Subject: Robotic lawn mower without a boundary wire

Hello,

We sell garden machines online and want a robotic lawn mower for gardens of up to 800 m². Buyers no longer want to bury a wire. The mower must find its way by satellite, with corrections from our existing reference station (868 MHz radio), and keep off toys and pets by itself.

It should finish 800 m² within ten hours, recharging included. It must climb 20° and cross a 20 mm path edge. Owners change the height of cut a few times a season, between 35 and 75 mm. It lives outdoors from April to October and gets hosed clean, so we need IPX6. EN 50636-2-107 applies. The blades must stand still within 2 s when the mower is lifted, tipped or stopped by hand.

Our existing dock grips two contacts, one on each side of the nose, 183 mm apart over their outer edges and 239 mm above the ground. It gives 21 V and up to 3 A.

The mower travels assembled in one parcel, so please stay within 700 x 450 x 300 mm and 12.5 kg. It runs on 18 V, and the battery must hold less than 100 Wh, or each parcel needs dangerous-goods handling. In its carton it must survive a drop of 0.6 m. Returns cost us more than repairs do, so whatever wears or gets knocked should come off with ordinary screwdrivers, keys and spanners.

We plan 100,000 a year and can pay about €300 for each, packed. The maker is a plastics moulder that also assembles. Its largest press closes with 650 tonnes, and it has no paint shop.

Kind regards,
Product management

# The design

## What 800 m² and a 20° bank ask for

With a 220 mm cut, 20 mm of overlap and 0.5 m/s, the lawn takes 800 / (0.20 x 0.5) = 8,000 s. A quarter more for turns makes 2.8 h.

At rated load the cutter draws 68 W, the wheels about 11 W and the electronics 9 W. Ten 2 Ah cells, five in series and two in parallel, hold 18 V x 4 Ah = 72 Wh, enough for 49 min. A third row would make 108 Wh and break the parcel limit. Four runs with three charges of about 100 min come to roughly 8 h.

On 20°, 11 kg pulls back with 37 N, and grass adds about 10 N. At the lugs' radius of 110.5 mm each wheel needs 47 / 2 x 0.1105 = 2.6 N m. The gearmotors give 3 N m rated and 6 N m peak.

## What moves and what stays put

| Choice | Taken | Alternative | Why it loses |
|---|---|---|---|
| Steering | two driven rear wheels, two front casters | steered front axle | at 35° of lock and a 317 mm wheelbase it turns about a point 450 mm away, and needs another actuator |
| Height of cut | dial turned by hand | lift motor | a motor, driver and lead for a few uses a season, against a €300 target |
| Touch sensing | only the skirt floats | whole top floats | the dial's shaft runs straight down to the lift and would have to follow 10 mm of travel |
| Top cover | white shell with a window, dark deck over it | one moulding | 0.19 m² at 40 MPa needs about 775 t; the window brings the shell to about 500 t |

The battery lies behind the axle, where it loads the drive wheels. The antenna stands in the window of a steel ground plane under the plastic lid and deck, with a clear view up.

## Wheels that push, casters that get pushed

Each wheel shaft runs in two 6901 bearings. With about two thirds of the weight on the rear, a wheel carries 36 N. Its middle is 35 mm from the inner bearing and the bearings stand 6 mm apart, so the outer one takes 36 x 35 / 6 = 210 N. Its static rating is about 1.5 kN.

The casters are 90 mm across. Pushing one over a 20 mm edge takes 18 N x tan 56° = 27 N. Its 7.94 mm steel rod yields at about 250 N at the axle, 69 mm below the tower. Ribs above and below the floor spread that knock. The shock of crossing the edge at 0.5 m/s is in neither sum; it has to be worked out for rod and axle bearings before release.

An M4 screw in the axle's end holds the caster wheel, and an M3 set screw across the stem holds the rod under the lid. A push-on clip at that end would have to be prised off and renewed, and a spring pin driven out with a punch.

## A level disc at eleven heights

The cutter motor drives the disc directly: 0.23 N m at 2,250 rpm is 54 W, and no belt has to be kept dry. Three light blades swing on shoulder screws and fold back when they strike.

Two 110 mm arms, one above the other, carry the motor cup and keep the disc level. A finger on the lower arm rests on a helical cam under the dial. Each 30° step changes the cut by 5 mm, from 30 to 80 mm. The finger only rests there, so a root can lift the cutter.

The cutter weighs about 12 N, which puts 12 x 110 / 63.5 = 21 N on the finger. On the cam's 12° slope this turns the dial back with 0.12 N m. The ball plunger holds at least 18 N x tan 50° x 16.5 mm = 0.35 N m. At 80 mm the squeezed bellows also loads the finger; its force has yet to be added.

The shield clears the blade tips by 4 mm and ends 5 mm below the blades.

## Stopping the blades

The stop button moves a magnet over two Hall sensors. Lifting the nose lets both caster stems drop 8 mm, away from their sensors. A tilt switch acts at 45°. Each clears a latch that shorts all three motors without the controller's help.

The skirt has 10 mm of travel. Stopping from 0.5 m/s in that length takes 0.5² / (2 x 0.01) = 12.5 m/s², more than grass allows. Camera and depth sensor must therefore slow the mower first, and the skirt only reports contact.

## Keeping the hose out

Tub and lid meet at one rim with eighteen screws. The 3.2 mm cord sits in a groove 2.2 mm deep. It is sponge, because solid rubber would bow the rims open between screws. The small, ribbed battery hatch can press solid silicone. A rubber bellows seals the moving cutter, and a membrane vent evens out the pressure.

## Materials and processes at 100,000 a year

| Pieces | Material | Process | What it asks of the shape |
|---|---|---|---|
| Tub, hatch, wheels, shield | PP-GF30 | injection moulding | draft, even walls; slides for the tub's side seats |
| Lid, sensor housing | PC-ABS | injection moulding | rounded tiers, cored bosses |
| Shell, deck, caps, dial, button | ASA | injection moulding | coloured through, since there is no paint shop |
| Skirt, rear cover | PP, impact grade for the skirt | injection moulding | draft; a slide for the skirt's comb |
| Axle housings, cup, arms, disc | PA6-GF30 | injection moulding | bearing seats bored, pivots reamed |
| Caster halves; cam, slide washers | PA6; acetal | injection moulding | cores that pull straight |
| Treads | TPE | moulded over the wheels | parted between the lug rows |
| Bellows | EPDM | compression moulding | folds that strip off a mandrel |
| Heat sink | aluminium A380 | die casting | drafted fins |
| Brackets, ground plane | galvanised steel | stamping | one thickness each |
| Caster rods | S355 | drilling, tapping, bending | one bend radius |
| Blades | stainless 420 | blanked, hardened, ground | flat, two edges |

Motors, battery, computer, camera, depth sensor, satellite receiver, bearings, shaft seals, O-rings and connectors are bought.

## Leads, assembly and service

The tub is filled first: heat sink and computer, wheel drives, lift and cutter, casters, main board. The top is built separately from lid, controls, shell, sensors and deck. Its leads are long enough to plug in while it is held 175 mm above its place. Ribs guide it down, and its screws go in from below. Battery, skirt, wheels and blades follow.

The battery comes out behind six screws, the skirt with four, a wheel with one nut under its cap, and a caster wheel or a blade with one screw. A caster's rod drops out once the top, the lift sensor, the tower's rubber cap and the set screw are off. Its lower pin and the clip beside its bend stay on it and are renewed with it.

## Against the brief

- **Size and mass:** met by the bare mower; 600 x 400 x 263 mm over skirt, tail and dial, and 11 kg. Up to 700 x 450 x 300 mm and 12.5 kg, the packing gets 37 mm of height and 1.5 kg; it must be designed to fit.
- **Battery:** met; 18 V, 72 Wh, under the 100 Wh limit.
- **Cut:** met; 30 to 80 mm for the 35 to 75 mm asked.
- **Dock:** met; nickel-plated brass strips with edges 183 mm apart, at 239 mm.
- **Service with ordinary tools:** met for battery, skirt, blades and casters; not met yet for the drive wheels, whose caps snap under square catches. These don't let go at a pull, so the cap's bead needs a release slope.
- **800 m² in ten hours:** about 8 h by estimate; to be tested.
- **20° slope:** torque suffices; grip on wet grass to be tested. If it fails, the treads need deeper lugs.
- **20 mm edge:** the shield clears it by 5 mm at the lowest cut. Both casters together need 54 N, about three quarters of the load on the drive wheels; to be tested. Wet grass seldom grips that well, so the casters must grow or take the edge one at a time.
- **Satellite steering and obstacles:** the receiver takes 868 MHz corrections; to be tested.
- **IPX6, EN 50636-2-107, 2 s stop:** the stop is missed for a lift by the tail or by one side alone; the rest is to be tested. In a lift by the tail the casters stay loaded, and the tilt switch acts only at 45°. A lift by one side frees only one caster, and the latch waits for both. Before release the drive wheels must get lift sensing too, and the latch must clear when any two neighbouring wheels hang free. The axle housings are screwed rigidly to the tub, so it has to be worked out how an unloaded wheel can drop, or how its load can be measured, without harm to drive and seals. The model doesn't have this sensing yet.
- **Outdoors from April to October:** not shown. The caster rods are only blackened and must be zinc-plated or stainless; sun and heat on plastics and battery are to be tested.
- **Carton drop:** to be tested. The axle bearings reach their static rating at about 250 N on one wheel, so the packing must carry the tub.
- **Press and paint:** tub and lid, at about 0.14 m² each, need some 570 t by estimate; to be tested. Nothing is painted.
- **€300:** not costed. The hand dial, direct cutter drive and moulded structure serve it.

Two compromises remain. The blades pass 90 mm inside the mower's side, which leaves an uncut border along walls. At the 80 mm setting the cutter can rise only another 1.5 mm over a root.

design.py (build123d, millimetres) builds the pieces and their assembly, and ends with product, the parts list, where each made piece names the folder of its shop programs. Its other words: bodies: what moves as one, the first standing still; joins: how the copies of a body hold; joints: a tree, each at 0 in the pose drawn; holds_by: the pair that keeps a setting, or hand, or load; lifted: off the floor for this move; stops: copies that meet at the end of a range; loops: pins that close a linkage; couples: gears, screws, belts and cables; followers: pushed along until they touch; rolls: how it runs on the floor; springs: their two ends; cables: drawn only; order: each copy with the way it comes from, and how far; show: about six seconds of the product at work; along: threaded on before the wire is fixed; slings: cloth or cord fast to two bodies; yearly: how many are made in a year; spec: the ratings, loads, sizes and flows of such a product; drives: what moves each axis; tools: tool points with their payload. Part 1 of 4:

FILE: design.py
"""Robotic lawn mower, 800 m2 class. The rear axle lies at y = 0 and the nose points to -y."""
import math
from bisect import bisect
from functools import cache

from build123d import *


WALL = 3.0  # large mouldings
THIN = 2.0  # small mouldings
DRAFT = math.tan(math.radians(1))
RIB_DRAFT, BOSS_DRAFT = math.tan(math.radians(0.6)), math.tan(math.radians(1.5))
SHUT_DRAFT = math.tan(math.radians(4))  # faces along which a mould's halves shut on each other
BEND_R, ROOT_R = (1.5, 4.5), 1.2  # inside and outside radius where two walls meet; radius at the root of ribs and thin walls
SIDES = (1, -1)  # left, right

# White shell
SEAM_Z, TAIL_SEAM_Z, FIN_Z = 130.5, 163.5, 254.5
AXLE_Z, ARCH_R = 110.5, 126
CROWN = 0.00077  # the bonnet's sections fall back by CROWN * x * x
SHELL_PLAN = [(116, 170, 0.03), (117, 135, 0.035), (120, 95, 0.05), (129, 50, 0.1), (148, 0, 0.2), (171, -50, 0.28), (184.5, -100, 0.29), (187.5, -150, 0.29),
              (187.5, -200, 0.29), (187.5, -250, 0.29), (187.5, -295, 0.29), (187.5, -325, 0.29), (186, -348, 0.28), (178.5, -372, 0.27), (165.5, -393.5, 0.27),
              (148.5, -409.5, 0.27), (126, -419, 0.27), (90, -425.5, 0.27), (45, -429.5, 0.27), (0, -431, 0.27)]  # x and y at the seam, lean
BONNET = [(60, FIN_Z), (0, 254.3), (-66, 253.5), (-120, 252.3), (-161, 250.3), (-200, 246.3), (-238, 240), (-277, 231), (-316, 219.5), (-345, 208),
          (-375, 191.5), (-399, 174.5), (-414, 159.5), (-427, 143.5), (-441, 122)]  # y, z on the centre line
FIN_END = [(155, 100), (145, 252, 10), (80, 282)]  # the fins' rear edge and its rounded tip
FACET = [(175, 119, 254.5, 0.6), (100, 116, 254.5, 0.5), (30, 116, 254.3, 0.33), (-45, 118, 253.7, 0.26), (-110, 120, 252.3, 0.38), (-190, 123.5, 246, 0.58),
         (-245, 128, 235.5, 0.78), (-295, 132, 222, 1.03), (-345, 137, 200, 1.2), (-383, 142, 170, 1.0), (-410, 146, 140, 0.8), (-445, 151, 92, 0.7)]  # y, the ridge's x and z, slope
ARCH_X, ARCH_SWEEP = 163, 0.17  # the arch's edge at the axle; it draws in toward the tail
ARCH_BEVEL = 7.5
BAND_HIGH, BAND_LEAN = 8, 0.03  # the nearly upright band along the seam
FLARE = [(128, 0.08, 143, 137), (107, 0, 172, 143)]  # x, sweep, half length and height of the blend behind the bevel
EAR = [(119, 153), (144, TAIL_SEAM_Z)]
TAIL = [(TAIL_SEAM_Z, 147), (245, 118)]  # z and y of the tail panel's middle
TAIL_HALF, TAIL_BOW = 94, (3, 12)
CREASES = [(116, 100, FIN_Z), (116, 145, 200), (160, -215, 216), (154, 0, 241)]  # rounded inside: the fin's top and end, the flank's edge, the arch's bevel
ARCH_ROOT = (123, 0, 248)  # where the arch blends into the flank, over the axle
TAIL_SEAT = (182, 24, 140)  # width, height and z of the shallow seat in the rear cover

# Dark deck
DECK_WALL, DECK_GAP = 2.6, 0.5
TROUGH_R = 0.8  # both corners of the shell's step round the deck: more would touch the deck's edge
DECK_PLAN = [(100.5, 175), (101, 135), (102, 95), (105, 40), (109.5, -22), (114, -100), (117.5, -170), (120.5, -235), (124, -290), (127, -326), (127.5, -344),
             (125.5, -355), (118, -363), (103, -367.5), (78, -371), (40, -373.3), (0, -374)]
SHOULDER = [(180, 238), (135, 243), (115, 246.5), (90, 248), (0, 248), (-100, 247.3), (-161, 245.5), (-200, 243), (-238, 238.5), (-277, 231), (-316, 219.7),
            (-345, 208.3), (-375, 191.8), (-400, 173)]
COVE = [(180, 0.6), (-100, 0.8), (-200, 2.5), (-260, 6), (-310, 8), (-350, 6), (-400, 1)]  # y, height of the blend at the spine's foot
SPINE_HALF, SPINE_EDGE_Z, SPINE_Z, SPINE_LEAN = 75.5, 250.3, 253.5, 0.06
SPINE_ROOT = 0.8  # radius at the spine's foot, whose side is under 2 high at the rear
VISOR = [(-398, 240), (-371, 191)]  # y, z of the cheeks' slanted edge
DECK_SEAM_Y = -26
CONSOLE_HALF, CONSOLE_Y = 42.5, (-37, -279)
BADGE_Y, BADGE_D = -327, 54
TRIM_STRIPS = [[(122, -341), (110.5, -345), (98.5, -250), (107.5, -250)], [(107, -345), (94, -350), (88, -250), (96, -250)]]
TRIM_PITCH, TRIM_DEPTH = 7, 0.6

# Bumper skirt: x and y of its lower edge and of its top edge, and the height of the crease between them
SKIRT_Z = (58, 128)
SKIRT_PLAN = [(200, -90, 185, -90, 96), (200, -130, 185, -130, 96), (200, -165, 185, -165, 96), (200, -178, 185, -178, 95.5), (200, -190, 185, -190, 90), (200, -202, 185, -202, 84.5),
              (200, -216, 185, -216, 84), (200, -250, 185, -250, 84), (200, -295, 185, -295, 84), (200, -332, 185, -325, 84), (199, -357, 183.5, -347, 84),
              (192, -382, 176, -370, 84), (177, -405, 163, -390.5, 84), (158.5, -423, 146.5, -406, 84.5), (143, -432, 133, -413.5, 88), (124, -437.5, 116, -417.5, 98),
              (106, -441.5, 99, -420.5, 107), (88, -444, 82, -422.5, 108.5), (48, -447.5, 45, -425.5, 108.5), (0, -449, 0, -427, 108.5)]
SKIRT_LEAN = 0.11
SKIRT_END = [(-107, 57), (-112, 96), (-125, 97.5), (-129.5, 129)]
NOTCH = [(123, 57), (117, 72), (107, 88), (96, 96)]  # x, z
COMB_Z, COMB_PITCH, COMB_TEETH, COMB_RIB, COMB_DEPTH = 75, 24, 9, 3, 2.6
NOSE_SHELF = [(150, -455), (150, -416), (104, -402, 6), (104, -379.4, 6)]  # its rear edge meets the tub at the end of the stroke
SIDE_SHELF = (150, 200, -184, -135)
SHELF_Z = SKIRT_Z[1] - WALL
BUMP_TRAVEL, BUMP_FLOAT, BUMP_VEE = 10, 4, 35  # back, to each side, and the flanks of the seats that centre the skirt, in degrees
MOUNTS = [(164, -154), (88, -390)]
MOUNT_SLEEVE, MOUNT_FLANGE, MOUNT_PLAY = 12, 26, 0.2
MOUNT_Z = SKIRT_Z[1] + MOUNT_PLAY + THIN
BUMP_SPRING_X, BUMP_SPRING_Y, BUMP_SPRING_D, BUMP_WIRE = 43, (-370.5, -405), 10, 0.9
BUMP_MAGNET = (25, -387)

# Thread-forming screws: thread, pilot, clearance, boss
BIG, BIG_PILOT, BIG_CLEAR, BIG_BOSS = 3.9, 3.1, 4.4, 8.4
SMALL, SMALL_PILOT, SMALL_CLEAR, SMALL_BOSS = 2.9, 2.3, 3.3, 6.2
SEALING_T = 1  # washers that seal a screw's hole

# Chassis tub
TUB_HALF = [(112, 106, 14), (124, 62, 40), (124, -62, 30), (143, -130, 40), (150, -300, 60), (147, -345, 25), (122, -370, 25)]
TUB_WALL, TUB_DRAFT = 3.5, 0.02
TOWER_RIBS = (8, 2.6, 45, 6, 34)  # round each caster's tower: count, thickness, length and height inside, length under the floor
SHIELD_BAY = (88, -27.5)  # half width and rear end (y) of the recess in the floor's step that takes the raised shield
FLOOR_RIBS, FLOOR_RIB_X, FLOOR_RIB = (-75, -125, -175, -215, -250), 63, (2.2, 9)
LOW_FLOOR, HIGH_FLOOR, STEP_Y = 85, 122, -39  # undersides of the floor behind and over the cutter
RIM_Z, RIM_THICK, RIM_WIDTH = 163, 4, 7
GROOVE, GROOVE_DEPTH = (0.4, 4.2), 2.2  # the main gasket's groove, outward from the wall
MAIN_CORD, HATCH_CORD = (3, 3.2), (2.3, 3)  # width and height of the sealing cords, of sponge and of solid silicone
LID_SCREWS = [(36, 116.5), (96, 116.5), (134.5, 50), (134.5, -50), (150, -116), (156.5, -198), (160, -280), (136, -369.5), (56, -380.5)]
EAR_D = 12
REAR_POSTS, REAR_POST_Z = [(68, 119)], 112
FIN_PITCH, FIN_Y, FIN_THICK = 29, (86, 102.5), 4.4
GASKET, SPONGE = 1.5, 2  # flat gaskets, free: solid behind the sensors, of sponge under the floor
COVER_GAP, GASKET_SET, COLLAR_D = 1.5, 1.2, 6.6  # a gasket's room over a cover and over its bead, and the collars that a cover is screwed down on
BAY = (124, 48, 60)  # width, length and y of the battery's bay
BAY_TOP = 156
HATCH = (152, 86, 60)
HATCH_GROOVE, HATCH_RIB = (1, 4.8), (2.4, 10)  # outward from the bay; thickness and depth of the rib under the groove
HATCH_SCREWS = [(0, 26), (58, 26), (0, 94), (58, 94)]
SINK, SINK_HOLE, SINK_FINS = (116, 104, -312), (84, 70, -307), (11, 8, 18, -360, -276)  # fins: count, pitch, height, ends
SINK_SCREWS = [(51, -267), (51, -312), (51, -357)]
SERVICE, SERVICE_D, SERVICE_SPAN = (104, -283), 24, 46
BREATHER = (-104, -283)
LEAD_COMBS = [(-215, 141, {"left lift": (128, 2.5), "left bumper": (121, 2.5), "computer": (114, 3.2)}), (-215, 141, {"right lift": (-128, 2.5), "right bumper": (-121, 2.5)}),
              (-56, 160, {"cutter": (52, 4.5)}), (-56, 160, {"minus": (-54, 1.8), "plus": (-50, 1.8)})]  # y, z, and each lead's x and diameter

# Chassis lid
LID_WALL = 3.2
LID_Z, HOUSE_Z, TOWER_Z = 176, 228, 243
HOUSE_HALF = [(104, 98, 14), (108, -212, 14), (71, -222, 8), (71, -298, 10)]
TOWER = (-52, 52, -288, -32)
SHELL_SCREWS = [(88, 78, HOUSE_Z), (92, -190, HOUSE_Z), (92, -352, LID_Z)]
SHELL_WINDOW = (-74.5, 74.5, -366, 96)
SPLASH_RIB = (97, 50, 239)  # x, half length and top of a rib behind each wheel arch, against thrown grass
ARCH_RIBS, ARCH_TAB = (44, 60), (10, 8)  # y of the upright ribs that show in each wheel arch; width and height of the tab between them
LID_GUIDES, GUIDE_Z = [(66, 106), (148, -245), (88, -370)], 143  # ribs that find the tub before the dial's shaft finds the cam
DECK_SCREWS = [(63, 78), (63, -100), (61, -282)]
GROMMET = (0, -309)
GROMMET_LEADS = {"plus": (1.2, 2.2, 1.8), "minus": (-1.2, 2.2, 1.8), "camera": (-2, -2, 1.4), "depth": (0, -2, 1.4), "speaker": (2, -2, 1.4)}  # x, y, diameter

# Controls
DIAL_Y, DIAL_D, DIAL_TOP, GRIP = -79, 44, 263, (16, 43)
DIAL_STEP, DIAL_STEPS, DIAL_FIRST = 30, 11, 60  # degrees a step, marks, where the lowest mark lies
SCALE_Y, SCALE_Z = (-148.5, -37.6), 250
RAIN_X, RAIN_Y, RAIN_Z = 7.5, -133, 252.3
KEYS_Y, KEYS_Z = (-232.5, -149.3), (247, 252)
KEY_Y, KEY_PITCH, KEY_D = -170, 21, 15
KEY_WEB, KEY_SWITCH = (2, 0.9), 8  # reach and radial thickness of the cone on which a key floats; height of its switch
DISPLAY = (58, 29, -199.5)
STOP, STOP_Y, STOP_Z, STOP_TRAVEL = (80, 42), -255.5, (247, 261), 4
STOP_GUIDE_X, STOP_GUIDE_D, STOP_SPRING_D, STOP_WIRE = 25, 12, 8, 0.6
STOP_MAGNET = (12, 5)
STOP_EAR = (5, 22, 249.7)  # reach, width of the neck and top of the ears that are caught under the deck
PANEL_Z, PANEL_Y = 231, (-268, -152)  # the panel board's top face and ends
PANEL_SCREWS = [(35, -160), (35, -236)]

# Visor: sensor unit and charging strips
FACE_AT, FACE_TILT, FACE_HIGH = (-371.5, 193), 14.5, 55.5
PANE = (88, 49, 27.5)  # width, height, middle
LENSES, LENS_V = [(-16.5, 15), (7.5, 9), (22, 5)], 30  # x and diameter; height on the face
GRILLE = (51.5, 2.4, 8, 11, 4.2, 8, 1.3)  # first x, pitch, columns, first height, pitch, rows, hole
PANE_SEAM_X = 47.6  # seams between the window's frame and the grilles
POD, POD_DEPTH = (96, 40, 28), 26
POD_SCREWS = [(43.5, 12.5), (43.5, 43.5)]
BRACKET_T, POD_FEET, POD_STOP_X = 1.5, [(25, -326)], 34
STRIP_X, STRIP_Y, STRIP_Z, STRIP_T = (81, 91.5), (-395, -314), 238.5, 1.5
TONGUES, TONGUE_X, TONGUE_W = (-324, -360), 66, 10
RAIL_X = (76.6, 85.5)

# Drive wheels and their axles
WHEEL_X, WHEEL_W, TREAD_R, RIM_R, LUGS = 166, 37, 101, 96.5, 20
WEB_Z, HUB_Z, CATCH_Z, SPOKES = (8, 11), -9.5, 15.3, 10  # from the tread's middle, outward
SHROUD_Z = -16.5  # the hub covers the shaft up to the axle housing
CAP_R, CAP_Z, FACETS = 87, (21.5, 27), 6
CAP_GATE_X = CAP_R + 0.15  # a flat in the snap bead, which takes the gate's vestige
CAP_GROOVES = (40, 76, 13)  # first and last radius, and count, of the fine grooves in the ramps
AXLE_D, AXLE_FLATS = 12, 10
SEAT_X, AXLE_FLANGE, AXLE_NOSE = 125.5, (72, 70), 23  # the axle housing's seat on the tub, its flange and its length
FLANGE_SCREWS, FLANGE_POST, GEARBOX_PCD, GEARBOX_D, GEARMOTOR_L = (28, 20), 9, 35, 42, 104

# Casters
CASTER_X, CASTER_Y, TRAIL, CASTER_R, CASTER_W = 122, -337, 20, 45, 46
ROD_D, ROD_BEND, ROD_REACH, ROD_Z, ROD_TOP = 7.94, 10, 34, 95, 155  # bright rod of 5/16 inch
CASTER_DROP, TOWER_ENDS, CASTER_SCREW_R = 8, (114, 138), 20
CASTER_RECESS = 17

# Cutter and lift, at the height of cut that the dial shows
CUT, CUT_RANGE, CUT_R = 50, (30, 80), 110
CUT_TOP = 81.5  # from any setting the cutter can ride up to this height
DISC_Y, DISC_R, PIVOT_R, HUB_PCD = -152, 92, CUT_R - 28, 28
BLADE, BLADE_T, BLADE_HEEL = (35, 18), 0.6, 7.4
HUB_ENDS, SHIELD_Z, CUP_ENDS, CUP_D = (7, 22), 25.8, (27, 145), 60  # heights above the blades
LABYRINTH = (15, 16.4)  # the shield's collar reaches down, and the disc's up, to these heights
MOTOR_D, MOTOR_L, MOTOR_PCD = 52, 62, 36
SHIELD_HALF = [(66, 117, 20), (130, 52, 30), (130, -64, 20), (66, -122, 20)]
SHIELD_FOOT, SHIELD_GAP, SHIELD_MOUTH = -5, 4, [(112, -7), (100, 15)]  # its wall ends below the blades and clears their tips; x, z of the way in for the grass
INSERT = (5.6, 7.2, 7.9, 0.9)  # headed heat-set insert M4, whose knurl is 0.7 larger than its hole: hole, length, head and its height
ARM_L, ARM_X, ARM_Z, ARM_RISE, PIN_D = 110, (32.3, 35.7), 168.5, 24, 6  # length, legs, lower pivot, spacing
ARM_Y = DISC_Y + ARM_L
LEVEL_CUT = sum(CUT_RANGE) / 2  # the arms lie level here
NOSE_AT, NOSE_X, NOSE_R = 63.5, 4, 4  # the arm's finger, which rests on the cam
CAM_R, CAM_Z, CAM_T = (21, 30), 140, 4
DETENT_R, DETENT_BALL, DETENT_Z, DETENT_FLANK = 16.5, 6, 138.5, 50  # the plunger's place, its ball, the seated ball's middle, and the seat's slope in degrees
SHAFT_D, SHAFT_FLAT, SHAFT_ENDS, SHAFT_FLATS = 8, 2, (141.5, 260.5), (17, 15.5)
SHAFT_LEAD = (0.8, 2.4)  # depth and length of the cones that lead the O-ring onto the shaft, 18 degrees
LIFT_T, LIFT_Y, LIFT_Z, LIFT_SCREWS = 2, (-65, -32), 127, [(26, -59), (26, -45)]
WELL_D, BELLOWS_R, BELLOWS_FLANGE, CLAMP_BORE, CLAMP_PCD, CLAMP_COUNT = 72, (34, 44), 100, 94, 114, 8
ARM_TILT = math.degrees(math.asin((CUT - LEVEL_CUT) / ARM_L))
CUTTER_Y = ARM_Y - ARM_L * math.cos(math.radians(ARM_TILT))
ARM_SWING = 2 * math.degrees(math.asin((CUT_RANGE[1] - LEVEL_CUT) / ARM_L))
DIAL_TURN = DIAL_STEP * (DIAL_STEPS - 1)
DIAL_AT = DIAL_FIRST - (CUT - CUT_RANGE[0]) * DIAL_TURN / (CUT_RANGE[1] - CUT_RANGE[0])

# Boards
PCB_T = 1.6
MAIN, MAIN_Y, MAIN_Z, MAIN_SCREWS = (190, 92), 46, 176, [(47, 42), (47, 78), (74, 40)]
HALL, HALL_SPAN = (-19, 19, -7, 18), 30
LIFT_HALL_Z, BUMP_HALL = 163.5, (BUMP_MAGNET[0], -358, 134)
COMPUTER_Z, COMPUTER_SCREWS, THERMAL_Z = 130, [(32, -281), (32, -333)], 123.7
SINK_PILOT = (2.5, 8.8)  # diameter and depth, for tapping screws of 2.9 in aluminium
GNSS_Y, GNSS_Z, GNSS_SPAN, GROUND_PLANE, GROUND_T = 42, 215, 76, (160, 100), 1.2
CONNECTORS = {"Motor": ("Micro-Fit 3.0, 2 x 4 ways, contacts for AWG 18, 6.5 A", 15.6, 7.4, 9.9, 17.6), "Battery": ("JST VH, 5 ways, two contacts of 10 A a pole", 19.7, 8.5, 9.4, 16.5), "Charger": ("JST VH, 2 ways, 10 A", 7.9, 8.5, 9.4, 16.5),
              "Panel": ("JST XH, 10 ways, 3 A", 27.4, 5.8, 7, 9.8), "Data": ("JST XH, 4 ways, 3 A", 12.4, 5.8, 7, 9.8), "Sensor": ("JST XH, 3 ways, 3 A", 9.9, 5.8, 7, 9.8)}  # length, width, height open and plugged
SOCKETS = {"left motor": ("Motor", 80, -36, 0), "cutter": ("Motor", 42, -36, 0), "right motor": ("Motor", -80, -36, 0), "battery": ("Battery", 6, -36, 0), "charger": ("Charger", -46, -36, 0),
           "panel": ("Panel", -89, 6, 90), "computer": ("Data", 89, 24, 90), "receiver": ("Data", 0, 39, 0),
           "left lift": ("Sensor", 89, -6, 90), "right lift": ("Sensor", -89, 30, 90), "left bumper": ("Sensor", 89, 8, 90), "right bumper": ("Sensor", -68, 39, 0)}  # on the main board, about its middle: kind, x, y, turn
PANEL_SOCKETS = {"main": ("Panel", 0, -234, 0), "rain": ("Sensor", 0, -219, 0)}  # under the panel board
POWER_PITCH, POWER_PIN = 3.96, 1.7  # JST VH
HALL_SOCKET = ("Sensor", 0, 14.5, 0)


# ---------------------------------------------------------------- drawing helpers

def along(rows, at):
    """The values of a table at a place between its rows, on a curve that never overshoots them."""
    rows = sorted(rows)
    k = min(max(bisect([r[0] for r in rows], at) - 1, 0), len(rows) - 2)
    rate = lambda i, c: (rows[i + 1][c] - rows[i][c]) / (rows[i + 1][0] - rows[i][0])

    def slope(i, c):
        p, q = rate(max(i - 1, 0), c), rate(min(i, len(rows) - 2), c)
        return 2 * p * q / (p + q) if p * q > 0 else 0
    h = rows[k + 1][0] - rows[k][0]
    t = (at - rows[k][0]) / h
    out = [(1 + 2 * t) * (1 - t) ** 2 * rows[k][c] + t * (1 - t) ** 2 * h * slope(k, c) + t * t * (3 - 2 * t) * rows[k + 1][c] + t * t * (t - 1) * h * slope(k + 1, c) for c in range(1, len(rows[0]))]
    return out if len(out) > 1 else out[0]


def steps(first, last, count):
    return [first + (last - first) * k / (count - 1) for k in range(count)]


def polar(r, degrees, about=(0, 0)):
    return about[0] + r * math.cos(math.radians(degrees)), about[1] + r * math.sin(math.radians(degrees))


def both(points):
    """Each point, and its twin on the other side."""
    return [(s * p[0], *p[1:]) for p in points for s in (SIDES if p[0] else (1,))]


def mirrored(half):
    """A half outline on the +x side, and the way back on the other side."""
    return [*half, *((-p[0], *p[1:]) for p in half[::-1] if p[0])]


def shifted(points, by):
    """An open run of points, moved to its left by one distance or by one for each."""
    out = []
    for k, p in enumerate(points):
        ways = [(Vector(b[:2]) - Vector(a[:2])) for a, b in ((points[max(k - 1, 0)], p), (p, points[min(k + 1, len(points) - 1)])) if a is not b]
        way = sum((w / w.length ** 2 for w in ways), Vector()).normalized()
        d = by[k] if isinstance(by, list) else by
        out.append((p[0] - way.Y * d, p[1] + way.X * d))
    return out


def curve(points, like=None):
    """A spline; all that are lofted together are spaced like the same run of points."""
    like = like or points
    marks = [0.0]
    for a, b in zip(like, like[1:]):
        marks.append(marks[-1] + math.dist(a[:2], b[:2]))
    return Edge.make_spline([Vector(p) for p in points], parameters=[m / marks[-1] for m in marks])


def closed(edge, *corners):
    """A curve, closed by straight lines through some corners."""
    path = [edge @ 1, *map(Vector, corners), edge @ 0]
    return Wire([edge, *(Edge.make_line(a, b) for a, b in zip(path, path[1:]))])


def outline(corners, grow=0.0, z=0.0):
    """A closed outline through corners (x, y, radius), grown outward."""
    points = [Vector(c[0], c[1], z) for c in corners]
    sense = math.copysign(1, sum(a.X * b.Y - b.X * a.Y for a, b in zip(points, points[1:] + points[:1])))
    runs = []
    for k, (p, corner) in enumerate(zip(points, corners)):
        u, v = (p - points[k - 1]).normalized(), (points[(k + 1) % len(points)] - p).normalized()
        turn = math.atan2(u.cross(v).Z, u.dot(v))
        out = (Vector(u.Y, -u.X) + Vector(v.Y, -v.X)).normalized() * sense
        p = p + out * (grow / math.cos(turn / 2))
        if len(corner) < 3 or not corner[2]:
            runs.append([p])
            continue
        r = max(corner[2] + grow * math.copysign(1, turn * sense), 0.3)
        reach = r * abs(math.tan(turn / 2))
        runs.append([p - u * reach, p + (v - u).normalized() * r * (1 / math.cos(turn / 2) - 1), p + v * reach])
    edges = []
    for run, following in zip(runs, runs[1:] + runs[:1]):
        edges += [Edge.make_three_point_arc(*run)] if len(run) > 1 else []
        edges += [Edge.make_line(run[-1], following[0])] if (run[-1] - following[0]).length > 1e-6 else []
    return Wire(edges)


def rect(x0, x1, y0, y1, r=0):
    return [(x0, y0, r), (x1, y0, r), (x1, y1, r), (x0, y1, r)]


def centred(width, length, r=0, at=(0, 0)):
    return rect(at[0] - width / 2, at[0] + width / 2, at[1] - length / 2, at[1] + length / 2, r)


def sized(table, grow=0.0, r=4):
    return centred(table[0] + 2 * grow, table[1] + 2 * grow, r + grow, (0, table[2]))


def prism(corners, z0, z1, draft=0.0, grow=0.0):
    """An outline at z0, drawn to z1; with draft it narrows on the way."""
    if not draft:
        return Solid.extrude(Face(outline(corners, grow, z0)), (0, 0, z1 - z0))
    return Solid.make_loft([outline(corners, grow, z0), outline(corners, grow - draft * abs(z1 - z0), z1)], ruled=True)


def block(x0, x1, y0, y1, z0, z1):
    return Solid.make_box(abs(x1 - x0), abs(y1 - y0), abs(z1 - z0), Plane((min(x0, x1), min(y0, y1), min(z0, z1))))


def across(corners, x0, x1, grow=0.0, draft=0.0):
    """A side outline (y, z), drawn across the mower."""
    return prism(corners, x0, x1, draft, grow).transform_shape(Plane.YZ.reverse_transform)


def lengthwise(corners, y0, y1, grow=0.0, draft=0.0):
    """A front outline (x, z), drawn along the mower."""
    return prism(corners, -y0, -y1, draft, grow).transform_shape(Plane.XZ.reverse_transform)


def pin(at, way, d, length, draft=0.0):
    """A round post or hole, d across where it starts; with draft it narrows on the way."""
    plane = Plane(at, z_dir=way)
    return Solid.make_cone(d / 2, d / 2 - draft * length, length, plane) if draft else Solid.make_cylinder(d / 2, length, plane)


def frame(corners, inner, outer, z0, z1, draft=0.0):
    """A band round an outline, between two distances outward from it."""
    return prism(corners, z0, z1, draft, outer) - prism(corners, z0, z1, -draft, inner)


def post(at, d, z0, z1, draft=RIB_DRAFT):
    return pin((at[0], at[1], z0), (0, 0, math.copysign(1, z1 - z0)), d, abs(z1 - z0), draft)


def rib(a, b, thick, z0, z1):
    """A drafted wall from a to b, as thick as given at z0."""
    side = (Vector(b) - Vector(a)).normalized().cross(Vector(0, 0, 1)) * (thick / 2)
    return prism([tuple(Vector(p) + side * s)[:2] for p, s in ((a, 1), (b, 1), (b, -1), (a, -1))], z0, z1, RIB_DRAFT)


def edges_at(shape, *heights):
    return [e for e in shape.edges() for z in heights if all(abs((e @ t).Z - z) < 0.01 for t in (0, 0.5, 1))]


def feet(shape, z):
    """The edges round all that stands on a floor at this height."""
    return [e for face in shape.faces().filter_by_position(Axis.Z, z - 0.01, z + 0.01) for wire in face.inner_wires() for e in wire.edges()]


def eased(body, radius, *heights):
    """A body with its edges at some heights rounded; taken away, it leaves round inside corners."""
    return body.fillet(radius, edges_at(body, *heights))


def footed(body, z, radius=ROOT_R):
    """A wall, rib or boss with a fillet round its foot, for the floor or ceiling at z."""
    floor = block(-500, 500, -500, 500, z, z + math.copysign(5, z - body.center().Z))
    stood = floor + body
    return stood.fillet(radius, feet(stood, z)) - floor


def turned(profile):
    """A section (r, z, corner radius), revolved about z."""
    return Solid.revolve(Face(outline(profile)).transform_shape(Plane.XZ.reverse_transform), 360, Axis.Z)


def around(shape, count, start=0.0):
    return [shape.rotate(Axis.Z, start + 360 * k / count) for k in range(count)]


def twins(*shapes):
    return [s for shape in shapes for s in (shape, shape.mirror(Plane.YZ))]


def cut(*shapes):
    add(list(shapes), mode=Mode.SUBTRACT)


def keep(shape):
    add(shape, mode=Mode.INTERSECT)


# ---------------------------------------------------------------- the skin

def crowned(profile, inset, *corners):
    """A side profile (y, z), sunk by inset and lofted across the mower with the bonnet's crown."""
    line = shifted(profile, inset)
    return Solid.make_loft([closed(curve([(x, y + CROWN * x * x, z) for y, z in line], profile), *((x, y, z) for y, z in corners)) for x in (-200, 0, 200)])


def plan_section(rows, inset, z):
    """The outline at height z of a wall whose rows are x, y and lean at the seam."""
    rows = mirrored(rows)
    line = shifted(rows, [-inset * math.hypot(1, r[2]) - r[2] * (z - SEAM_Z) for r in rows])
    return closed(curve([(x, y, z) for x, y in line], rows))


def deck_prism(grow):
    """The deck's outline as an upright body that opens upward."""
    rows = [(x, y, -0.025) for x, y in DECK_PLAN]
    return Solid.make_loft([plan_section(rows, 0.025 * (235 - SEAM_Z) - grow, z) for z in (110, 270)], ruled=True)


def tail_body(inset):
    """All that lies ahead of the leaning tail panel, which is bowed and meets the fins by two chamfers."""
    sections = []
    for z in (105, 275):
        t = (z - TAIL[0][0]) / (TAIL[1][0] - TAIL[0][0])
        y, bow = TAIL[0][1] + t * (TAIL[1][1] - TAIL[0][1]) - 1.06 * inset, max(TAIL_BOW[0] + t * (TAIL_BOW[1] - TAIL_BOW[0]), 0.5)
        half = TAIL_HALF + 0.4 * inset
        panel = Edge.make_spline([Vector(x, y - bow * (x / half) ** 2, z) for x in steps(-half, half, 5)])
        sections.append(closed(panel, (half + 45, y - bow + 40, z), (half + 45, -420, z), (-half - 45, -420, z), (-half - 45, y - bow + 40, z)))
    return Solid.make_loft(sections, ruled=True)


def arch_ring(x, sweep, half, high):
    """Half an ellipse over the axle, in a plane that draws in toward the tail."""
    points = [Vector(x - sweep * half * math.cos(a), half * math.cos(a), AXLE_Z + high * math.sin(a)) for a in steps(0, math.pi, 11)]
    return closed(Edge.make_spline(points, parameters=steps(0, 1, 11)))


FLANKS = mirrored([(max(r[0] for r in SHELL_PLAN), y, 0.29) if y > -150 else (x, y, lean) for x, y, lean in SHELL_PLAN])
BAND_PLAN = [(*at, BAND_LEAN) for at in shifted(FLANKS, [BAND_HIGH * (BAND_LEAN - r[2]) for r in FLANKS])[:len(SHELL_PLAN)]]


@cache
def hull(inset=0.0):
    """The shell's outer body, or the room that far inside it."""
    facet = []
    for y in steps(FACET[0][0], FACET[-1][0], 26):
        x, z, slope = along(FACET, y)
        fall = (along(FACET, y + 1)[1] - along(FACET, y - 1)[1]) / 2
        z -= inset * math.sqrt(1 + slope ** 2 + fall ** 2)
        facet.append(Wire.make_polygon(mirrored([(210, y, -40), (210, y, z - slope * (210 - x)), (70, y, z + slope * (x - 70))])))
    bevel = [(ARCH_X + 6 - 0.7 * inset, ARCH_SWEEP, *[ARCH_R - 6.4 - 0.7 * inset] * 2), (ARCH_X - ARCH_BEVEL - 0.45 * inset, ARCH_SWEEP, *[ARCH_R + 8 - inset] * 2)]
    blend = [bevel[1], *((x - 0.5 * inset, sweep, half - 1.2 * inset, high - inset) for x, sweep, half, high in FLARE)]
    with BuildPart() as flare:
        add(Solid.make_loft([arch_ring(*r) for r in bevel], ruled=True))
        add(Solid.make_loft([arch_ring(*r) for r in blend]))
    with BuildPart() as trough:
        add(Pos(0, inset / 3) * deck_prism(inset))  # the step's wall is thinner at the nose, where its fillets would make a lump
        cut(crowned(SHOULDER, DECK_WALL + DECK_GAP + inset, (-400, 90), (215, 90)) & tail_body(inset))
    with BuildPart() as roof:
        add(crowned([(200, FIN_Z), (130, FIN_Z), *BONNET], inset, (-400, 119 - inset), (240, 119 - inset)))
        cut(trough.part)
        *_, foot, rim = roof.edges().sort_by(SortBy.LENGTH)
        fillet(rim if inset else foot, TROUGH_R)
        if inset:
            fillet(roof.edges().filter_by_position(Axis.Z, TAIL[1][0] - 10, TAIL[1][0]).filter_by_position(Axis.Y, 100, TAIL[1][1]), WALL / 2)
    with BuildPart() as body:
        add(Solid.make_loft([plan_section(SHELL_PLAN, inset, z) for z in (120 - inset, 262)], ruled=True))
        keep(Solid.make_loft([plan_section(BAND_PLAN, inset, z) for z in (110, 270)], ruled=True))
        keep(Solid.make_loft(facet))
        add(twins(flare.part))
        keep(roof.part)
        keep(across([(-460, 100), *FIN_END, (-460, FIN_END[-1][1])], -220, 220, -inset))
        fillet([body.edges().sort_by_distance(at)[0] for at in both(CREASES if inset else [ARCH_ROOT])], WALL / 2)
    return body.part


def under_shell(lift=0.0):
    """All that lies below the shell's lower edge: the seam, the wheel arches and the ears behind them."""
    edge = [(-520, 80), (-520, SEAM_Z), (60, SEAM_Z), (60, EAR[0][1]), (*EAR[0], 6), EAR[1], (260, EAR[1][1]), (260, 80)]
    return across(edge, -260, 260, lift) + (pin((-260, 0, AXLE_Z), (1, 0, 0), 2 * (ARCH_R + lift), 520) & block(-270, 270, -200, 200, 100, 300))


def make_shell():
    with BuildPart() as room:
        add(hull(WALL))
        cut(*(post(at, 14, at[2], 256, -DRAFT) for at in both(SHELL_SCREWS)))  # screw wells
    with BuildPart() as shell:
        add(hull())
        cut(room.part)
        cut(under_shell())
        cut(prism(rect(*SHELL_WINDOW, 8), 170, 260), *(post(at, 9.4, at[2] + 2.5, 258, -DRAFT) for at in both(SHELL_SCREWS)))  # window under the deck
        cut(*(post(at, BIG_CLEAR, at[2] - 1, at[2] + 3, 0) for at in both(SHELL_SCREWS)))
    return shell.part


def shoulder_z(x, y):
    """The height of the deck beside its spine."""
    blend = along([(0, 2), (60, 1.9), (72, 1.5), (78, 0.9), (82, 0.47), (87, 0.17), (94, 0.02), (102, 0), (150, 0)], abs(x))
    return along(SHOULDER, y - CROWN * x * x) + blend * along(COVE, y)


@cache
def shoulders(inset=0.0, stretch=(134, -384)):
    xs, sections = [0, 35, 60, 71, 78, 83, 89, 97, 108, 122, 138], []
    xs = [*(-x for x in xs[:0:-1]), *xs]
    for y in steps(*stretch, round((stretch[0] - stretch[1]) / 22)):
        sunk = lambda x: shoulder_z(x, y) - inset * math.sqrt(1 + (shoulder_z(x + 0.5, y) - shoulder_z(x - 0.5, y)) ** 2 + (shoulder_z(x, y + 0.5) - shoulder_z(x, y - 0.5)) ** 2)
        sections.append(closed(curve([(x, y, sunk(x)) for x in xs], [(x, 0) for x in xs]), (xs[-1], y, 160), (xs[0], y, 160)))
    return Solid.make_loft(sections)


@cache
def spine(inset=0.0):
    """The deck's raised middle, from its rounded rear end to beyond the visor."""
    half, edge = SPINE_HALF - inset * 0.94, SPINE_EDGE_Z - inset * 0.92
    foot = half + SPINE_LEAN * (edge - 165)
    roof = Edge.make_three_point_arc((-half, 130, edge), (0, 130, SPINE_Z - inset), (half, 130, edge))
    with BuildPart() as body:
        section = Face(closed(roof, (foot, 130, 165), (-foot, 130, 165)))
        add(Solid.extrude(section.fillet_2d(ROOT_R, section.vertices().group_by(Axis.Z)[-1]) if inset == DECK_WALL else section, (0, -580, 0)))
        keep(across([(-460, 150), (128, 150), (128, 241), (92, 254.3, 90), (-460, 270)], -100, 100, -inset))
    return body.part


def ahead_of_visor(shift=0.0):
    return across([(VISOR[0][0], 280), VISOR[0], VISOR[1], (VISOR[1][0] + 11, VISOR[1][1] - 20), (-470, VISOR[1][1] - 20), (-470, 280)], -90, 90, shift)


def behind_deck():
    rear = Edge.make_three_point_arc((-106, TAIL[1][1] - 15, 150), (0, TAIL[1][1], 150), (106, TAIL[1][1] - 15, 150))
    return Solid.extrude(Face(closed(rear, (106, 190, 150), (-106, 190, 150))), (0, 0, 120))


def console_window():
    return prism(rect(-CONSOLE_HALF, CONSOLE_HALF, *CONSOLE_Y[::-1], 9), 244, 260)


def trim_grooves():
    """The slanted ribbing of the two strips on each shoulder."""
    grooves = []
    for strip in TRIM_STRIPS:
        edge = lambda a, b, y: a[0] + (b[0] - a[0]) * (y - a[1]) / (b[1] - a[1])
        y = strip[0][1]
        while y < strip[3][1]:
            outer, inner = (lambda v: edge(strip[0], strip[3], v)), (lambda v: edge(strip[1], strip[2], v))
            grooves.append(prism([(outer(v), v) for v in (y, y + TRIM_PITCH / 2)] + [(inner(v), v) for v in (y - TRIM_PITCH / 2, y - TRIM_PITCH)], 180, 250))
            y += TRIM_PITCH
    return Compound(grooves).cut(shoulders(TRIM_DEPTH, (-228, -372))).solids()


def tongue_slots():
    return [block(72.5, 80, y - TONGUE_W / 2 - 0.2, y + TONGUE_W / 2 + 0.2, STRIP_Z - 0.2, STRIP_Z + STRIP_T + 0.2) for y in TONGUES]


def make_deck():
    tongues = both([(TONGUE_X, y) for y in TONGUES])
    with BuildPart() as room:
        add([shoulders(DECK_WALL), spine(DECK_WALL)])
        cut(*(post(at, BIG_BOSS, HOUSE_Z, 256, -RIB_DRAFT) for at in both(DECK_SCREWS)), *(post(at, SMALL_BOSS + 1, STRIP_Z + STRIP_T, 256, -RIB_DRAFT) for at in tongues))
    with BuildPart() as deck:
        add(shoulders() & deck_prism(-DECK_GAP))
        add(spine())
        fillet([deck.edges().sort_by_distance(at)[0] for at in both([(SPINE_HALF, STOP_Y, shoulder_z(SPINE_HALF, STOP_Y))])], SPINE_ROOT)
        cut(room.part)
        cut(behind_deck(), ahead_of_visor(), block(-99, 99, -470, 130, 140, 180))
        cut(console_window(), *twins(*trim_grooves()))
        cut(*((mark - spine(0.4)) for mark in (post((0, BADGE_Y), BADGE_D, 248, 256, 0), block(-SPINE_HALF + 1.5, SPINE_HALF - 1.5, DECK_SEAM_Y - 0.5, DECK_SEAM_Y + 0.5, 248, 256))))  # badge seat, seam
        cut(*(post(at, BIG_PILOT, HOUSE_Z, 247.5) for at in both(DECK_SCREWS)), *(post(at, SMALL_PILOT, STRIP_Z + STRIP_T, 248.6) for at in tongues),
            *twins(*tongue_slots()))
    return deck.part


def skirt_edge(level, inset):
    """The skirt's lower edge (0), crease (1) or top edge (2)."""
    rows = mirrored(SKIRT_PLAN)
    if level == 2:
        line, heights = shifted(mirrored([r[2:4] for r in SKIRT_PLAN]), -1.2 * inset), [SKIRT_Z[1]] * len(rows)
    else:
        heights = [r[4] - 0.3 * inset if level else SKIRT_Z[0] for r in rows]
        line = shifted(rows, [-inset - SKIRT_LEAN * (z - SKIRT_Z[0]) for z in heights])
    return curve([(x, y, z) for (x, y), z in zip(line, heights)], rows)


@cache
def skirt_body(inset=0.0):
    return Solid.make_loft([closed(skirt_edge(level, inset)) for level in range(3)], ruled=True)


def nose_y(x):
    return along([(r[0], r[1]) for r in SKIRT_PLAN if r[0] < 190], abs(x))


def comb_floor(back, z0, z1):
    """All that lies behind the floor of the comb's slots, or that much further back."""
    def section(z):
        by = COMB_DEPTH + back + SKIRT_LEAN * (z - SKIRT_Z[0])
        return closed(Edge.make_spline([Vector(x, nose_y(x) + by, z) for x in steps(-126, 126, 9)]), (126, -380, z), (-126, -380, z))
    return Solid.make_loft([section(z0), section(z1)], ruled=True)


def tooth(x, top):
    """A long tooth of the comb; it runs on inside the skirt as a rib."""
    y, foot = nose_y(x), SKIRT_Z[0]
    side = [(y + 0.1, foot), (y + 18, foot), (y + 27, COMB_Z + 3), (y + 27 + DRAFT * (top - COMB_Z - 3), top), (y + 0.1 + (SKIRT_LEAN + 0.006) * (top - foot), top)]
    return prism(centred(COMB_RIB + 0.4, 60, 0, (x, y + 15)), 126, foot, RIB_DRAFT) & across(side, x - 3, x + 3)


def mount_opening(x, y):
    """The room in which a mount's sleeve floats. At the nose it ends in a vee, into which the springs push the skirt; a push from the side rides it back out."""
    ahead, rest = y - BUMP_TRAVEL - 1.5, y - BUMP_FLOAT * math.tan(math.radians(BUMP_VEE))
    behind = [(x + BUMP_FLOAT, rest), (x, y), (x - BUMP_FLOAT, rest)] if y == MOUNTS[1][1] else [(x + s * BUMP_FLOAT, y + 1.5) for s in SIDES]
    return prism([(*at, 0.01) for at in ((x - BUMP_FLOAT, ahead), (x + BUMP_FLOAT, ahead), *behind)], SHELF_Z - 0.5, 130, 0, MOUNT_SLEEVE / 2)


def make_skirt():
    notch = mirrored(NOTCH)
    teeth = steps(-COMB_PITCH * (COMB_TEETH - 1) / 2, COMB_PITCH * (COMB_TEETH - 1) / 2, COMB_TEETH)
    with BuildPart() as solid:  # what stands inside the wall: shelves for the mounts, gussets and the comb's back
        add([prism(mirrored(NOSE_SHELF), SHELF_Z, 135), *twins(prism(rect(*SIDE_SHELF, 5), SHELF_Z, 135))])
        add(prism(rect(-120, 120, -460, -400), COMB_Z, 126, -DRAFT) - comb_floor(1.5, COMB_Z - 1, 130))
        gusset = lambda y, reach: lengthwise([(205, 70), (205, 129), (reach, 129), (reach + 0.5, 119)], y - 1.5, y + 1.5) & rib((100, y), (210, y), 2.4, 130, 60)
        add(twins(gusset(-138, 156), gusset(-181, 156), *(gusset(y, 174) for y in (-225, -270))))
        add(twins(*(across([(-455, 92), (-455, 126), (-386, 126), (-386.5, 121)], x - 2, x + 2) & rib((x, -460), (x, -370), 2.4, 127, 85) for x in (12, 60))))
        add([tooth(x, 126) for x in teeth])
    with BuildPart() as slots:
        add([block(x - (COMB_PITCH / 4 - COMB_RIB) / 2, x + (COMB_PITCH / 4 - COMB_RIB) / 2, -460, -420, 50, 100) for x in steps(-19.5 * COMB_PITCH / 4, 19.5 * COMB_PITCH / 4, 40)])
        keep(lengthwise(notch, -470, -410))
        cut(comb_floor(0, 40, 110))
    with BuildPart() as skirt:
        add(skirt_body())
        cut(skirt_body(WALL) - solid.part)
        cut(lengthwise(notch, -470, -410) & block(-130, 130, -470, -410, 50, COMB_Z), across([*SKIRT_END, (-60, 129), (-60, 57)], -210, 210))
        cut(slots.part)
        add([tooth(x, 94) for x in teeth])
        cut(*(mount_opening(*at) for at in both(MOUNTS)))
        cut(*(prism(centred(9, 19, 4, (x, y + 5)), SHELF_Z - 0.5, 130) for x, y in both(LID_SCREWS[-1:])))  # the driver's way to two screws of the lid
        add([post(at, SMALL_BOSS + 0.4, SHELF_Z, SKIRT_Z[1] - 10) for at in both([BUMP_MAGNET])])
        seat = [(-6 - BUMP_FLOAT, -370), (-6 - BUMP_FLOAT, -382), (-6, BUMP_SPRING_Y[1]), (-2.8, BUMP_SPRING_Y[1]), (-2.4, BUMP_SPRING_Y[1] + 6)]
        cut(*(prism([(s * BUMP_SPRING_X + x, y) for x, y in mirrored(seat)], SHELF_Z - 0.5, 130) for s in SIDES), *(post(at, SMALL_PILOT, SKIRT_Z[1], SKIRT_Z[1] - 8) for at in both([BUMP_MAGNET])))
    return skirt.part


REAR_PLAN, REAR_LEAN = mirrored([(115, 96), (115, 151, 2), (100, 151, 2), (TAIL_HALF, TAIL[0][1] - TAIL_BOW[0], 4), (0, TAIL[0][1] + 1.4, 1200)]), 0.04


def rear_body(inset=0.0):
    return prism(REAR_PLAN, TAIL_SEAM_Z, 88, REAR_LEAN, -inset) & across([(60, 180), (60, 74), (160, 120), (160, 180)], -130, 130, -inset)


def ahead_of_rear_cover():
    return across([(50, 60), (105.7, 60), (112, 200), (50, 200)], -160, 160)


def make_rear_cover():
    grip = lambda grow: prism(centred(104, 20, 6, (0, 126)), 92, 130 + grow, 0.06, grow)
    with BuildPart() as room:
        add(rear_body(DECK_WALL))
        cut(grip(DECK_WALL), *(post(at, 14, REAR_POST_Z, 90, -DRAFT) for at in both(REAR_POSTS)))
    with BuildPart() as cover:
        add(rear_body())
        cut(room.part, grip(0), ahead_of_rear_cover())
        keep(under_shell(-0.5))
        foot = TAIL_SEAT[2] - TAIL_SEAT[1] / 2  # the seat leans less than the wall and runs out at its foot, so that it leaves the mould
        cut(lengthwise(sized(TAIL_SEAT), 138, 155) - prism(REAR_PLAN, foot - 1, TAIL_SEAM_Z, -DRAFT, 0.05 - REAR_LEAN * (TAIL_SEAM_Z - foot)))
        cut(*(post(at, 9.4, REAR_POST_Z - 2.5, 90, -DRAFT) for at in both(REAR_POSTS)), *(post(at, BIG_CLEAR, 100, 120, 0) for at in both(REAR_POSTS)))
    return cover.part


# ---------------------------------------------------------------- chassis

TUB_PLAN = mirrored(TUB_HALF)
FLANGE_Z = RIM_Z - RIM_THICK
FLOOR_TOP = HIGH_FLOOR + TUB_WALL
WELL = (0, DISC_Y + 1.5)

CLAMP_SCREWS = [polar(CLAMP_PCD / 2, (k + 0.5) * 360 / CLAMP_COUNT, WELL) for k in range(CLAMP_COUNT)]
AXLE_SCREWS = [(a * FLANGE_SCREWS[0], AXLE_Z + b * FLANGE_SCREWS[1]) for a in SIDES for b in SIDES]
CASTERS = both([(CASTER_X, CASTER_Y)])
REAR_FINS = steps(-3.5 * FIN_PITCH, 3.5 * FIN_PITCH, 8)
PLUNGER, PLUNGER_Z = (DETENT_R, DIAL_Y), CAM_Z - 0.3
SERVICE_SCREWS = [(SERVICE[0] + s * SERVICE_SPAN / 2, SERVICE[1]) for s in SIDES]
SEAT_TOP = AXLE_Z + AXLE_FLANGE[1] / 2 + 0.5
SPRING_Z = SHELF_Z + WALL / 2
LIFT_HALLS = both([(CASTER_X, CASTER_Y + s * HALL_SPAN / 2) for s in SIDES])
BUMP_HALLS = both([(BUMP_HALL[0] + s * HALL_SPAN / 2, BUMP_HALL[1]) for s in SIDES])
PACK_SOCKET_X = BAY[0] / 2 - 12


def axle_holes():
    """The gearbox passes through the wall; the four pilots end within it."""
    return [pin((SEAT_X + 1, 0, AXLE_Z), (-1, 0, 0), GEARBOX_D + 1, 6, 0.02), *(pin((SEAT_X + FLANGE_POST, *at), (-1, 0, 0), BIG_PILOT, FLANGE_POST + 1.6, RIB_DRAFT) for at in AXLE_SCREWS)]


@cache
def tub_body(inset, top, rounded=False):
    side = [(140, LOW_FLOOR), (140, 190), (-400, 190), (-400, HIGH_FLOOR), (STEP_Y - 0.8, HIGH_FLOOR, 5), (STEP_Y, LOW_FLOOR, 5)]
    recess = prism(rect(-SHIELD_BAY[0], SHIELD_BAY[0], -60, SHIELD_BAY[1], 6), LOW_FLOOR - 2, HIGH_FLOOR + inset, TUB_DRAFT, inset)
    body = (prism(TUB_PLAN, top, LOW_FLOOR - 1, TUB_DRAFT, TUB_DRAFT * (top - FLANGE_Z) - inset) & across(side, -170, 170, -inset)).solid()
    recess = eased(recess, BEND_R[0] + inset, HIGH_FLOOR + inset)
    if rounded:  # where the walls stand on the floor
        floor = [f for f in body.faces() if f.bounding_box().max.Z < top - 1]
        body = body.fillet(ROOT_R, [e for f in floor for e in f.edges() if abs(e.center().X) > 1 or abs(e.center().Y - STEP_Y) > 20])
        recess = footed(recess, LOW_FLOOR + inset, ROOT_R)
    return body - recess


def ear(at, z0, z1):
    """A lug from a screw or post back to the tub's rim."""
    tip = Vector(*at, 0)
    foot = Vertex(tip).closest_points(outline(TUB_PLAN, RIM_WIDTH - 2))[1]
    way = (tip - foot).normalized()
    way = Vector(round(way.X), 0) if abs(way.X) > 0.99 else way
    foot = tip - way * (tip - foot).length
    side = Vector(-way.Y, way.X) * EAR_D / 2
    nose = tip + way * EAR_D / 2
    return prism([(*tuple(p)[:2], r) for p, r in ((foot + side, 0), (nose + side, 3.5), (nose - side, 3.5), (foot - side, 0))], z0, z1, RIB_DRAFT)


def post_web(at, z):
    """It ties a hanging post to the tub's wall."""
    foot = Vertex(*at, 0).closest_points(outline(TUB_PLAN, -2.5))[1]
    return rib(at, (foot.X, foot.Y), 2.8, FLANGE_Z, z + 0.5)


def lead_comb(y, z, leads):
    """A wall with a slot for each lead, which grips it."""
    xs = [x for x, _ in leads.values()]
    return rib((min(xs) - 6, y), (max(xs) + 6, y), 2.8, FLOOR_TOP, z + 6) - [prism(centred(d, 8, 0, (x, y)), z - d / 2, z + 7, -RIB_DRAFT) for x, d in leads.values()]


def rear_fin(x, top):
    return prism(rect(x - FIN_THICK / 2, x + FIN_THICK / 2, *FIN_Y, 0.8), top, SKIRT_Z[0], 0.022)


def sector(r0, r1, middle, half, about=(0, 0)):
    return [polar(r, middle + a, about) for r, a in ((r0, -half), (r1, -half), (r1, half), (r0, half))]


def tower_ribs(at):
    """A star of ribs above and below the floor takes a knock on the caster into floor and walls."""
    count, thick, long, high, under = TOWER_RIBS
    star = lambda reach, z0, z1, first=0: [rib(polar(8, first + a, at), polar(reach, first + a, at), thick, z0, z1) for a in steps(0, 360, count + 1)[:-1]]
    taper = post(at, 2 * under, HIGH_FLOOR, TOWER_ENDS[0] + 0.5, 3) & prism(TUB_PLAN, HIGH_FLOOR, TOWER_ENDS[0], DRAFT, -1.5)
    return [*(r & tub_body(1.5, RIM_Z) for r in star(long, FLOOR_TOP, FLOOR_TOP + high)), *(r & taper for r in star(under - 3, HIGH_FLOOR, TOWER_ENDS[0], 180 / count))]


def make_tub():
    posts = [*((at, MOUNT_Z) for at in both(MOUNTS)), *((at, REAR_POST_Z) for at in both(REAR_POSTS))]
    low, front = LOW_FLOOR + TUB_WALL, TUB_HALF[-1][1]
    from_below = [*((at, LOW_FLOOR) for at in both(HATCH_SCREWS)), *((at, HIGH_FLOOR) for at in (*both(SINK_SCREWS), *CLAMP_SCREWS, *SERVICE_SCREWS))]
    towers = both(MAIN_SCREWS[2:])
    with BuildPart() as tub:
        add([tub_body(0, FLANGE_Z), prism(TUB_PLAN, RIM_Z, FLANGE_Z, RIB_DRAFT, RIM_WIDTH), *(ear(at, RIM_Z, FLANGE_Z) for at in both(LID_SCREWS + MOUNTS + REAR_POSTS))])
        seat = lengthwise([(117, LOW_FLOOR), (SEAT_X, LOW_FLOOR), (SEAT_X, SEAT_TOP), (SEAT_X + 0.3, FLANGE_Z), (117, FLANGE_Z)], -40, 40) & prism(centred(300, 76), FLANGE_Z, LOW_FLOOR, DRAFT)
        add(twins(seat, *(pin((SEAT_X, *at), (1, 0, 0), BIG_BOSS, FLANGE_POST, RIB_DRAFT) for at in AXLE_SCREWS)))  # seats of the axle housings
        cut(*twins(eased(prism(rect(110, SEAT_X - 3.9, -32.5, 32.5, 2), low, RIM_Z + 1, -RIB_DRAFT), ROOT_R, low)))
        cut(tub_body(TUB_WALL, RIM_Z + 1, True), prism(TUB_PLAN, RIM_Z - GROOVE_DEPTH, RIM_Z, 0, GROOVE[1]) - prism(TUB_PLAN, RIM_Z - 3, RIM_Z + 1, 0, GROOVE[0]))
        # under the floor: fins, posts, spring pegs and bosses
        add([*(rear_fin(x, LOW_FLOOR + 1) for x in REAR_FINS[::7]), *(post(at, 10.4, FLANGE_Z, z) for at, z in posts), *(post_web(at, z) for at, z in posts), *(post(at, BIG_BOSS, HIGH_FLOOR, 113) for at in both(LIFT_SCREWS)),
             *(post(at, 18.6, HIGH_FLOOR, TOWER_ENDS[0]) for at in CASTERS), post(PLUNGER, 13.4, HIGH_FLOOR, PLUNGER_Z - 16 - WALL, DRAFT),
             *(pin((x, front + 2, SPRING_Z + 0.6), (0, -1, 0), BUMP_SPRING_D, front + 2 - BUMP_SPRING_Y[0]) for x in (BUMP_SPRING_X, -BUMP_SPRING_X)),
             *(pin((x, BUMP_SPRING_Y[0], SPRING_Z), (0, -1, 0), 6, 5, 0.08) for x in (BUMP_SPRING_X, -BUMP_SPRING_X))])
        # inside: battery bay, caster towers, the cam's bearing and stop, bosses
        add([footed(eased(prism(sized(BAY, 2.6), low, BAY_TOP + 2.6, RIB_DRAFT), BEND_R[0] + 2.6, BAY_TOP + 2.6), low), *(post(at, BIG_BOSS, z + TUB_WALL, z + 14) for at, z in from_below), *(post(at, 18.6, FLOOR_TOP, TOWER_ENDS[1]) for at in CASTERS),
             *(post(at, 11.6, low, BAY_TOP + 2.6) for at in towers), *(post(at, SMALL_BOSS + 0.6, BAY_TOP + 2.6, MAIN_Z) for at in both(MAIN_SCREWS)),
             *(post(at, BIG_BOSS + 1, FLOOR_TOP - 2, LIFT_Z) for at in both(LIFT_SCREWS)), *(post(at, SMALL_BOSS, FLOOR_TOP, BUMP_HALL[2]) for at in BUMP_HALLS),
             *(post(at, SMALL_BOSS + 0.6, FLOOR_TOP, LIFT_HALL_Z - PCB_T) for at in LIFT_HALLS),
             post((0, DIAL_Y), 17, FLOOR_TOP, CAM_Z), post(PLUNGER, 13.4, FLOOR_TOP, PLUNGER_Z), *(lead_comb(*comb) for comb in LEAD_COMBS), prism(sector(CAM_R[1] - 5.5, CAM_R[1] - 2.3, -90, 15, (0, DIAL_Y)), FLOOR_TOP, CAM_Z + WALL, RIB_DRAFT)])
        runs = [*(((x, STEP_Y - 2), (x, front + 2)) for x in (FLOOR_RIB_X, -FLOOR_RIB_X)), *(((s * FLOOR_RIB_X, y), (s * 160, y)) for y in FLOOR_RIBS if y > -200 for s in SIDES),
                *(((-160, y), (160, y)) for y in FLOOR_RIBS if y <= -200)]
        add([rib(*run, FLOOR_RIB[0], FLOOR_TOP, FLOOR_TOP + FLOOR_RIB[1]) & tub_body(1.5, RIM_Z) for run in runs])
        add([part for at in CASTERS for part in tower_ribs(at)])
        cut(eased(prism(sized(BAY, 0.03), LOW_FLOOR, BAY_TOP, RIB_DRAFT), BEND_R[0], BAY_TOP), post(WELL, WELL_D, HIGH_FLOOR, FLOOR_TOP, 0), prism(sized(SINK_HOLE), HIGH_FLOOR, FLOOR_TOP), post(SERVICE, SERVICE_D, HIGH_FLOOR, FLOOR_TOP, 0),
            post(BREATHER, 6.4, HIGH_FLOOR, FLOOR_TOP, 0), prism(centred(13, 24, 4, (PACK_SOCKET_X, BAY[2])), BAY_TOP, BAY_TOP + 2.6), post((0, DIAL_Y), 11.4, FLOOR_TOP, CAM_Z, -RIB_DRAFT), post(PLUNGER, 8.1, CAM_Z, PLUNGER_Z - 16, 0),
            *(post(at, BIG_PILOT, z, z + 12) for at, z in from_below), *(post(at, BIG_PILOT, z, z + 13) for at, z in posts), *(post(at, 5.6, RIM_Z, z + 15.5) for at, z in posts),
            *(post(at, BIG_PILOT, LIFT_Z, 115) for at in both(LIFT_SCREWS)), *(post(at, SMALL_PILOT, MAIN_Z, MAIN_Z - 16) for at in both(MAIN_SCREWS)), *(post(at, 7.8, LOW_FLOOR, BAY_TOP) for at in towers),
            *(post(at, SMALL_PILOT, BUMP_HALL[2], FLOOR_TOP - 0.5) for at in BUMP_HALLS), *(post(at, SMALL_PILOT, LIFT_HALL_Z - PCB_T, LIFT_HALL_Z - 20) for at in LIFT_HALLS),
            *(post(at, BIG_CLEAR, FLANGE_Z, RIM_Z, 0) for at in both(LID_SCREWS)))
        z0, z1 = TOWER_ENDS
        bore = turned([(0, z0), (6.3, z0), (5.96, z0 + 0.5), (5.96, z0 + 10.5), (5.5, z0 + 10.5), (5.5, z1 - 10.5), (5.96, z1 - 10.5), (5.96, z1 - 0.5), (6.3, z1), (0, z1)])
        cut(*(bore.moved(Location(at)) for at in CASTERS),  # seats of two bushes 8 x 12 x 12, each longer than the stem's drop
            *twins(*axle_holes()))
    return tub.part


def cord(plan, groove, floor, wide, high):
    """A sealing cord, free, in the middle of its groove."""
    with BuildPart() as seal:
        add(frame(plan, (sum(groove) - wide) / 2, (sum(groove) + wide) / 2, floor, floor + high))
    return seal.part


def make_main_gasket():
    """It is soft, so that the rims of tub and lid stay shut between their screws."""
    return cord(TUB_PLAN, GROOVE, RIM_Z - GROOVE_DEPTH, *MAIN_CORD)


GNSS_SCREWS = both([(GNSS_SPAN / 2, GNSS_Y + s * 24) for s in SIDES])
GROUND_SHEET = (centred(*GROUND_PLANE, 8, (0, GNSS_Y)), centred(47, 47, 4, (0, GNSS_Y)), [*((at, SMALL_CLEAR) for at in GNSS_SCREWS), *((at, 12) for at in both(DECK_SCREWS[:1]))])


def make_ground_plane():
    """The satellite antenna stands in its window; two large holes let the driver reach the deck's screws."""
    plan, window, holes = GROUND_SHEET
    with BuildPart() as sheet:
        add(prism(plan, 0, GROUND_T))
        cut(prism(window, 0, GROUND_T), *(post(at, d, 0, GROUND_T, 0) for at, d in holes))
    return sheet.part


def lid_body(inset):
    """Three tiers, rounded at their tops and feet so that the wall runs evenly round each bend."""
    tops, (top_r, foot_r) = [z - inset for z in (LID_Z, HOUSE_Z, TOWER_Z)], BEND_R if inset else BEND_R[::-1]
    body = eased(prism(TUB_PLAN, tops[0], RIM_Z - bool(inset), -TUB_DRAFT, -0.4 - inset), top_r, tops[0])
    for plan, foot, top in zip((mirrored(HOUSE_HALF), rect(*TOWER, 8)), tops, tops[1:]):
        body += eased(prism(plan, top, foot - 1, -0.026, -inset), top_r, top)
        body = body.fillet(foot_r, feet(body, foot))
    return body


def lid_guide(at):
    """A rib that enters the tub with a tapered nose, and holds the lid within 0.3 of its place."""
    foot, inner = (Vertex(*at, 0).closest_points(outline(TUB_PLAN, -inset))[1] for inset in (0, 8))
    way, top = (inner - foot).normalized(), LID_Z - LID_WALL + 1
    side = [(2, top), (2, RIM_Z + 1), (TUB_WALL + 0.2, RIM_Z + 1), (TUB_WALL + 0.5, RIM_Z - 10), (6.3, GUIDE_Z), (8, GUIDE_Z), (8.5, top)]
    return Plane(foot, x_dir=(way.Y, -way.X, 0), z_dir=(0, 0, 1)).location * (across(side, -2, 2) & rib((0, 0), (0, 10), 2.6, top, GUIDE_Z - 1))
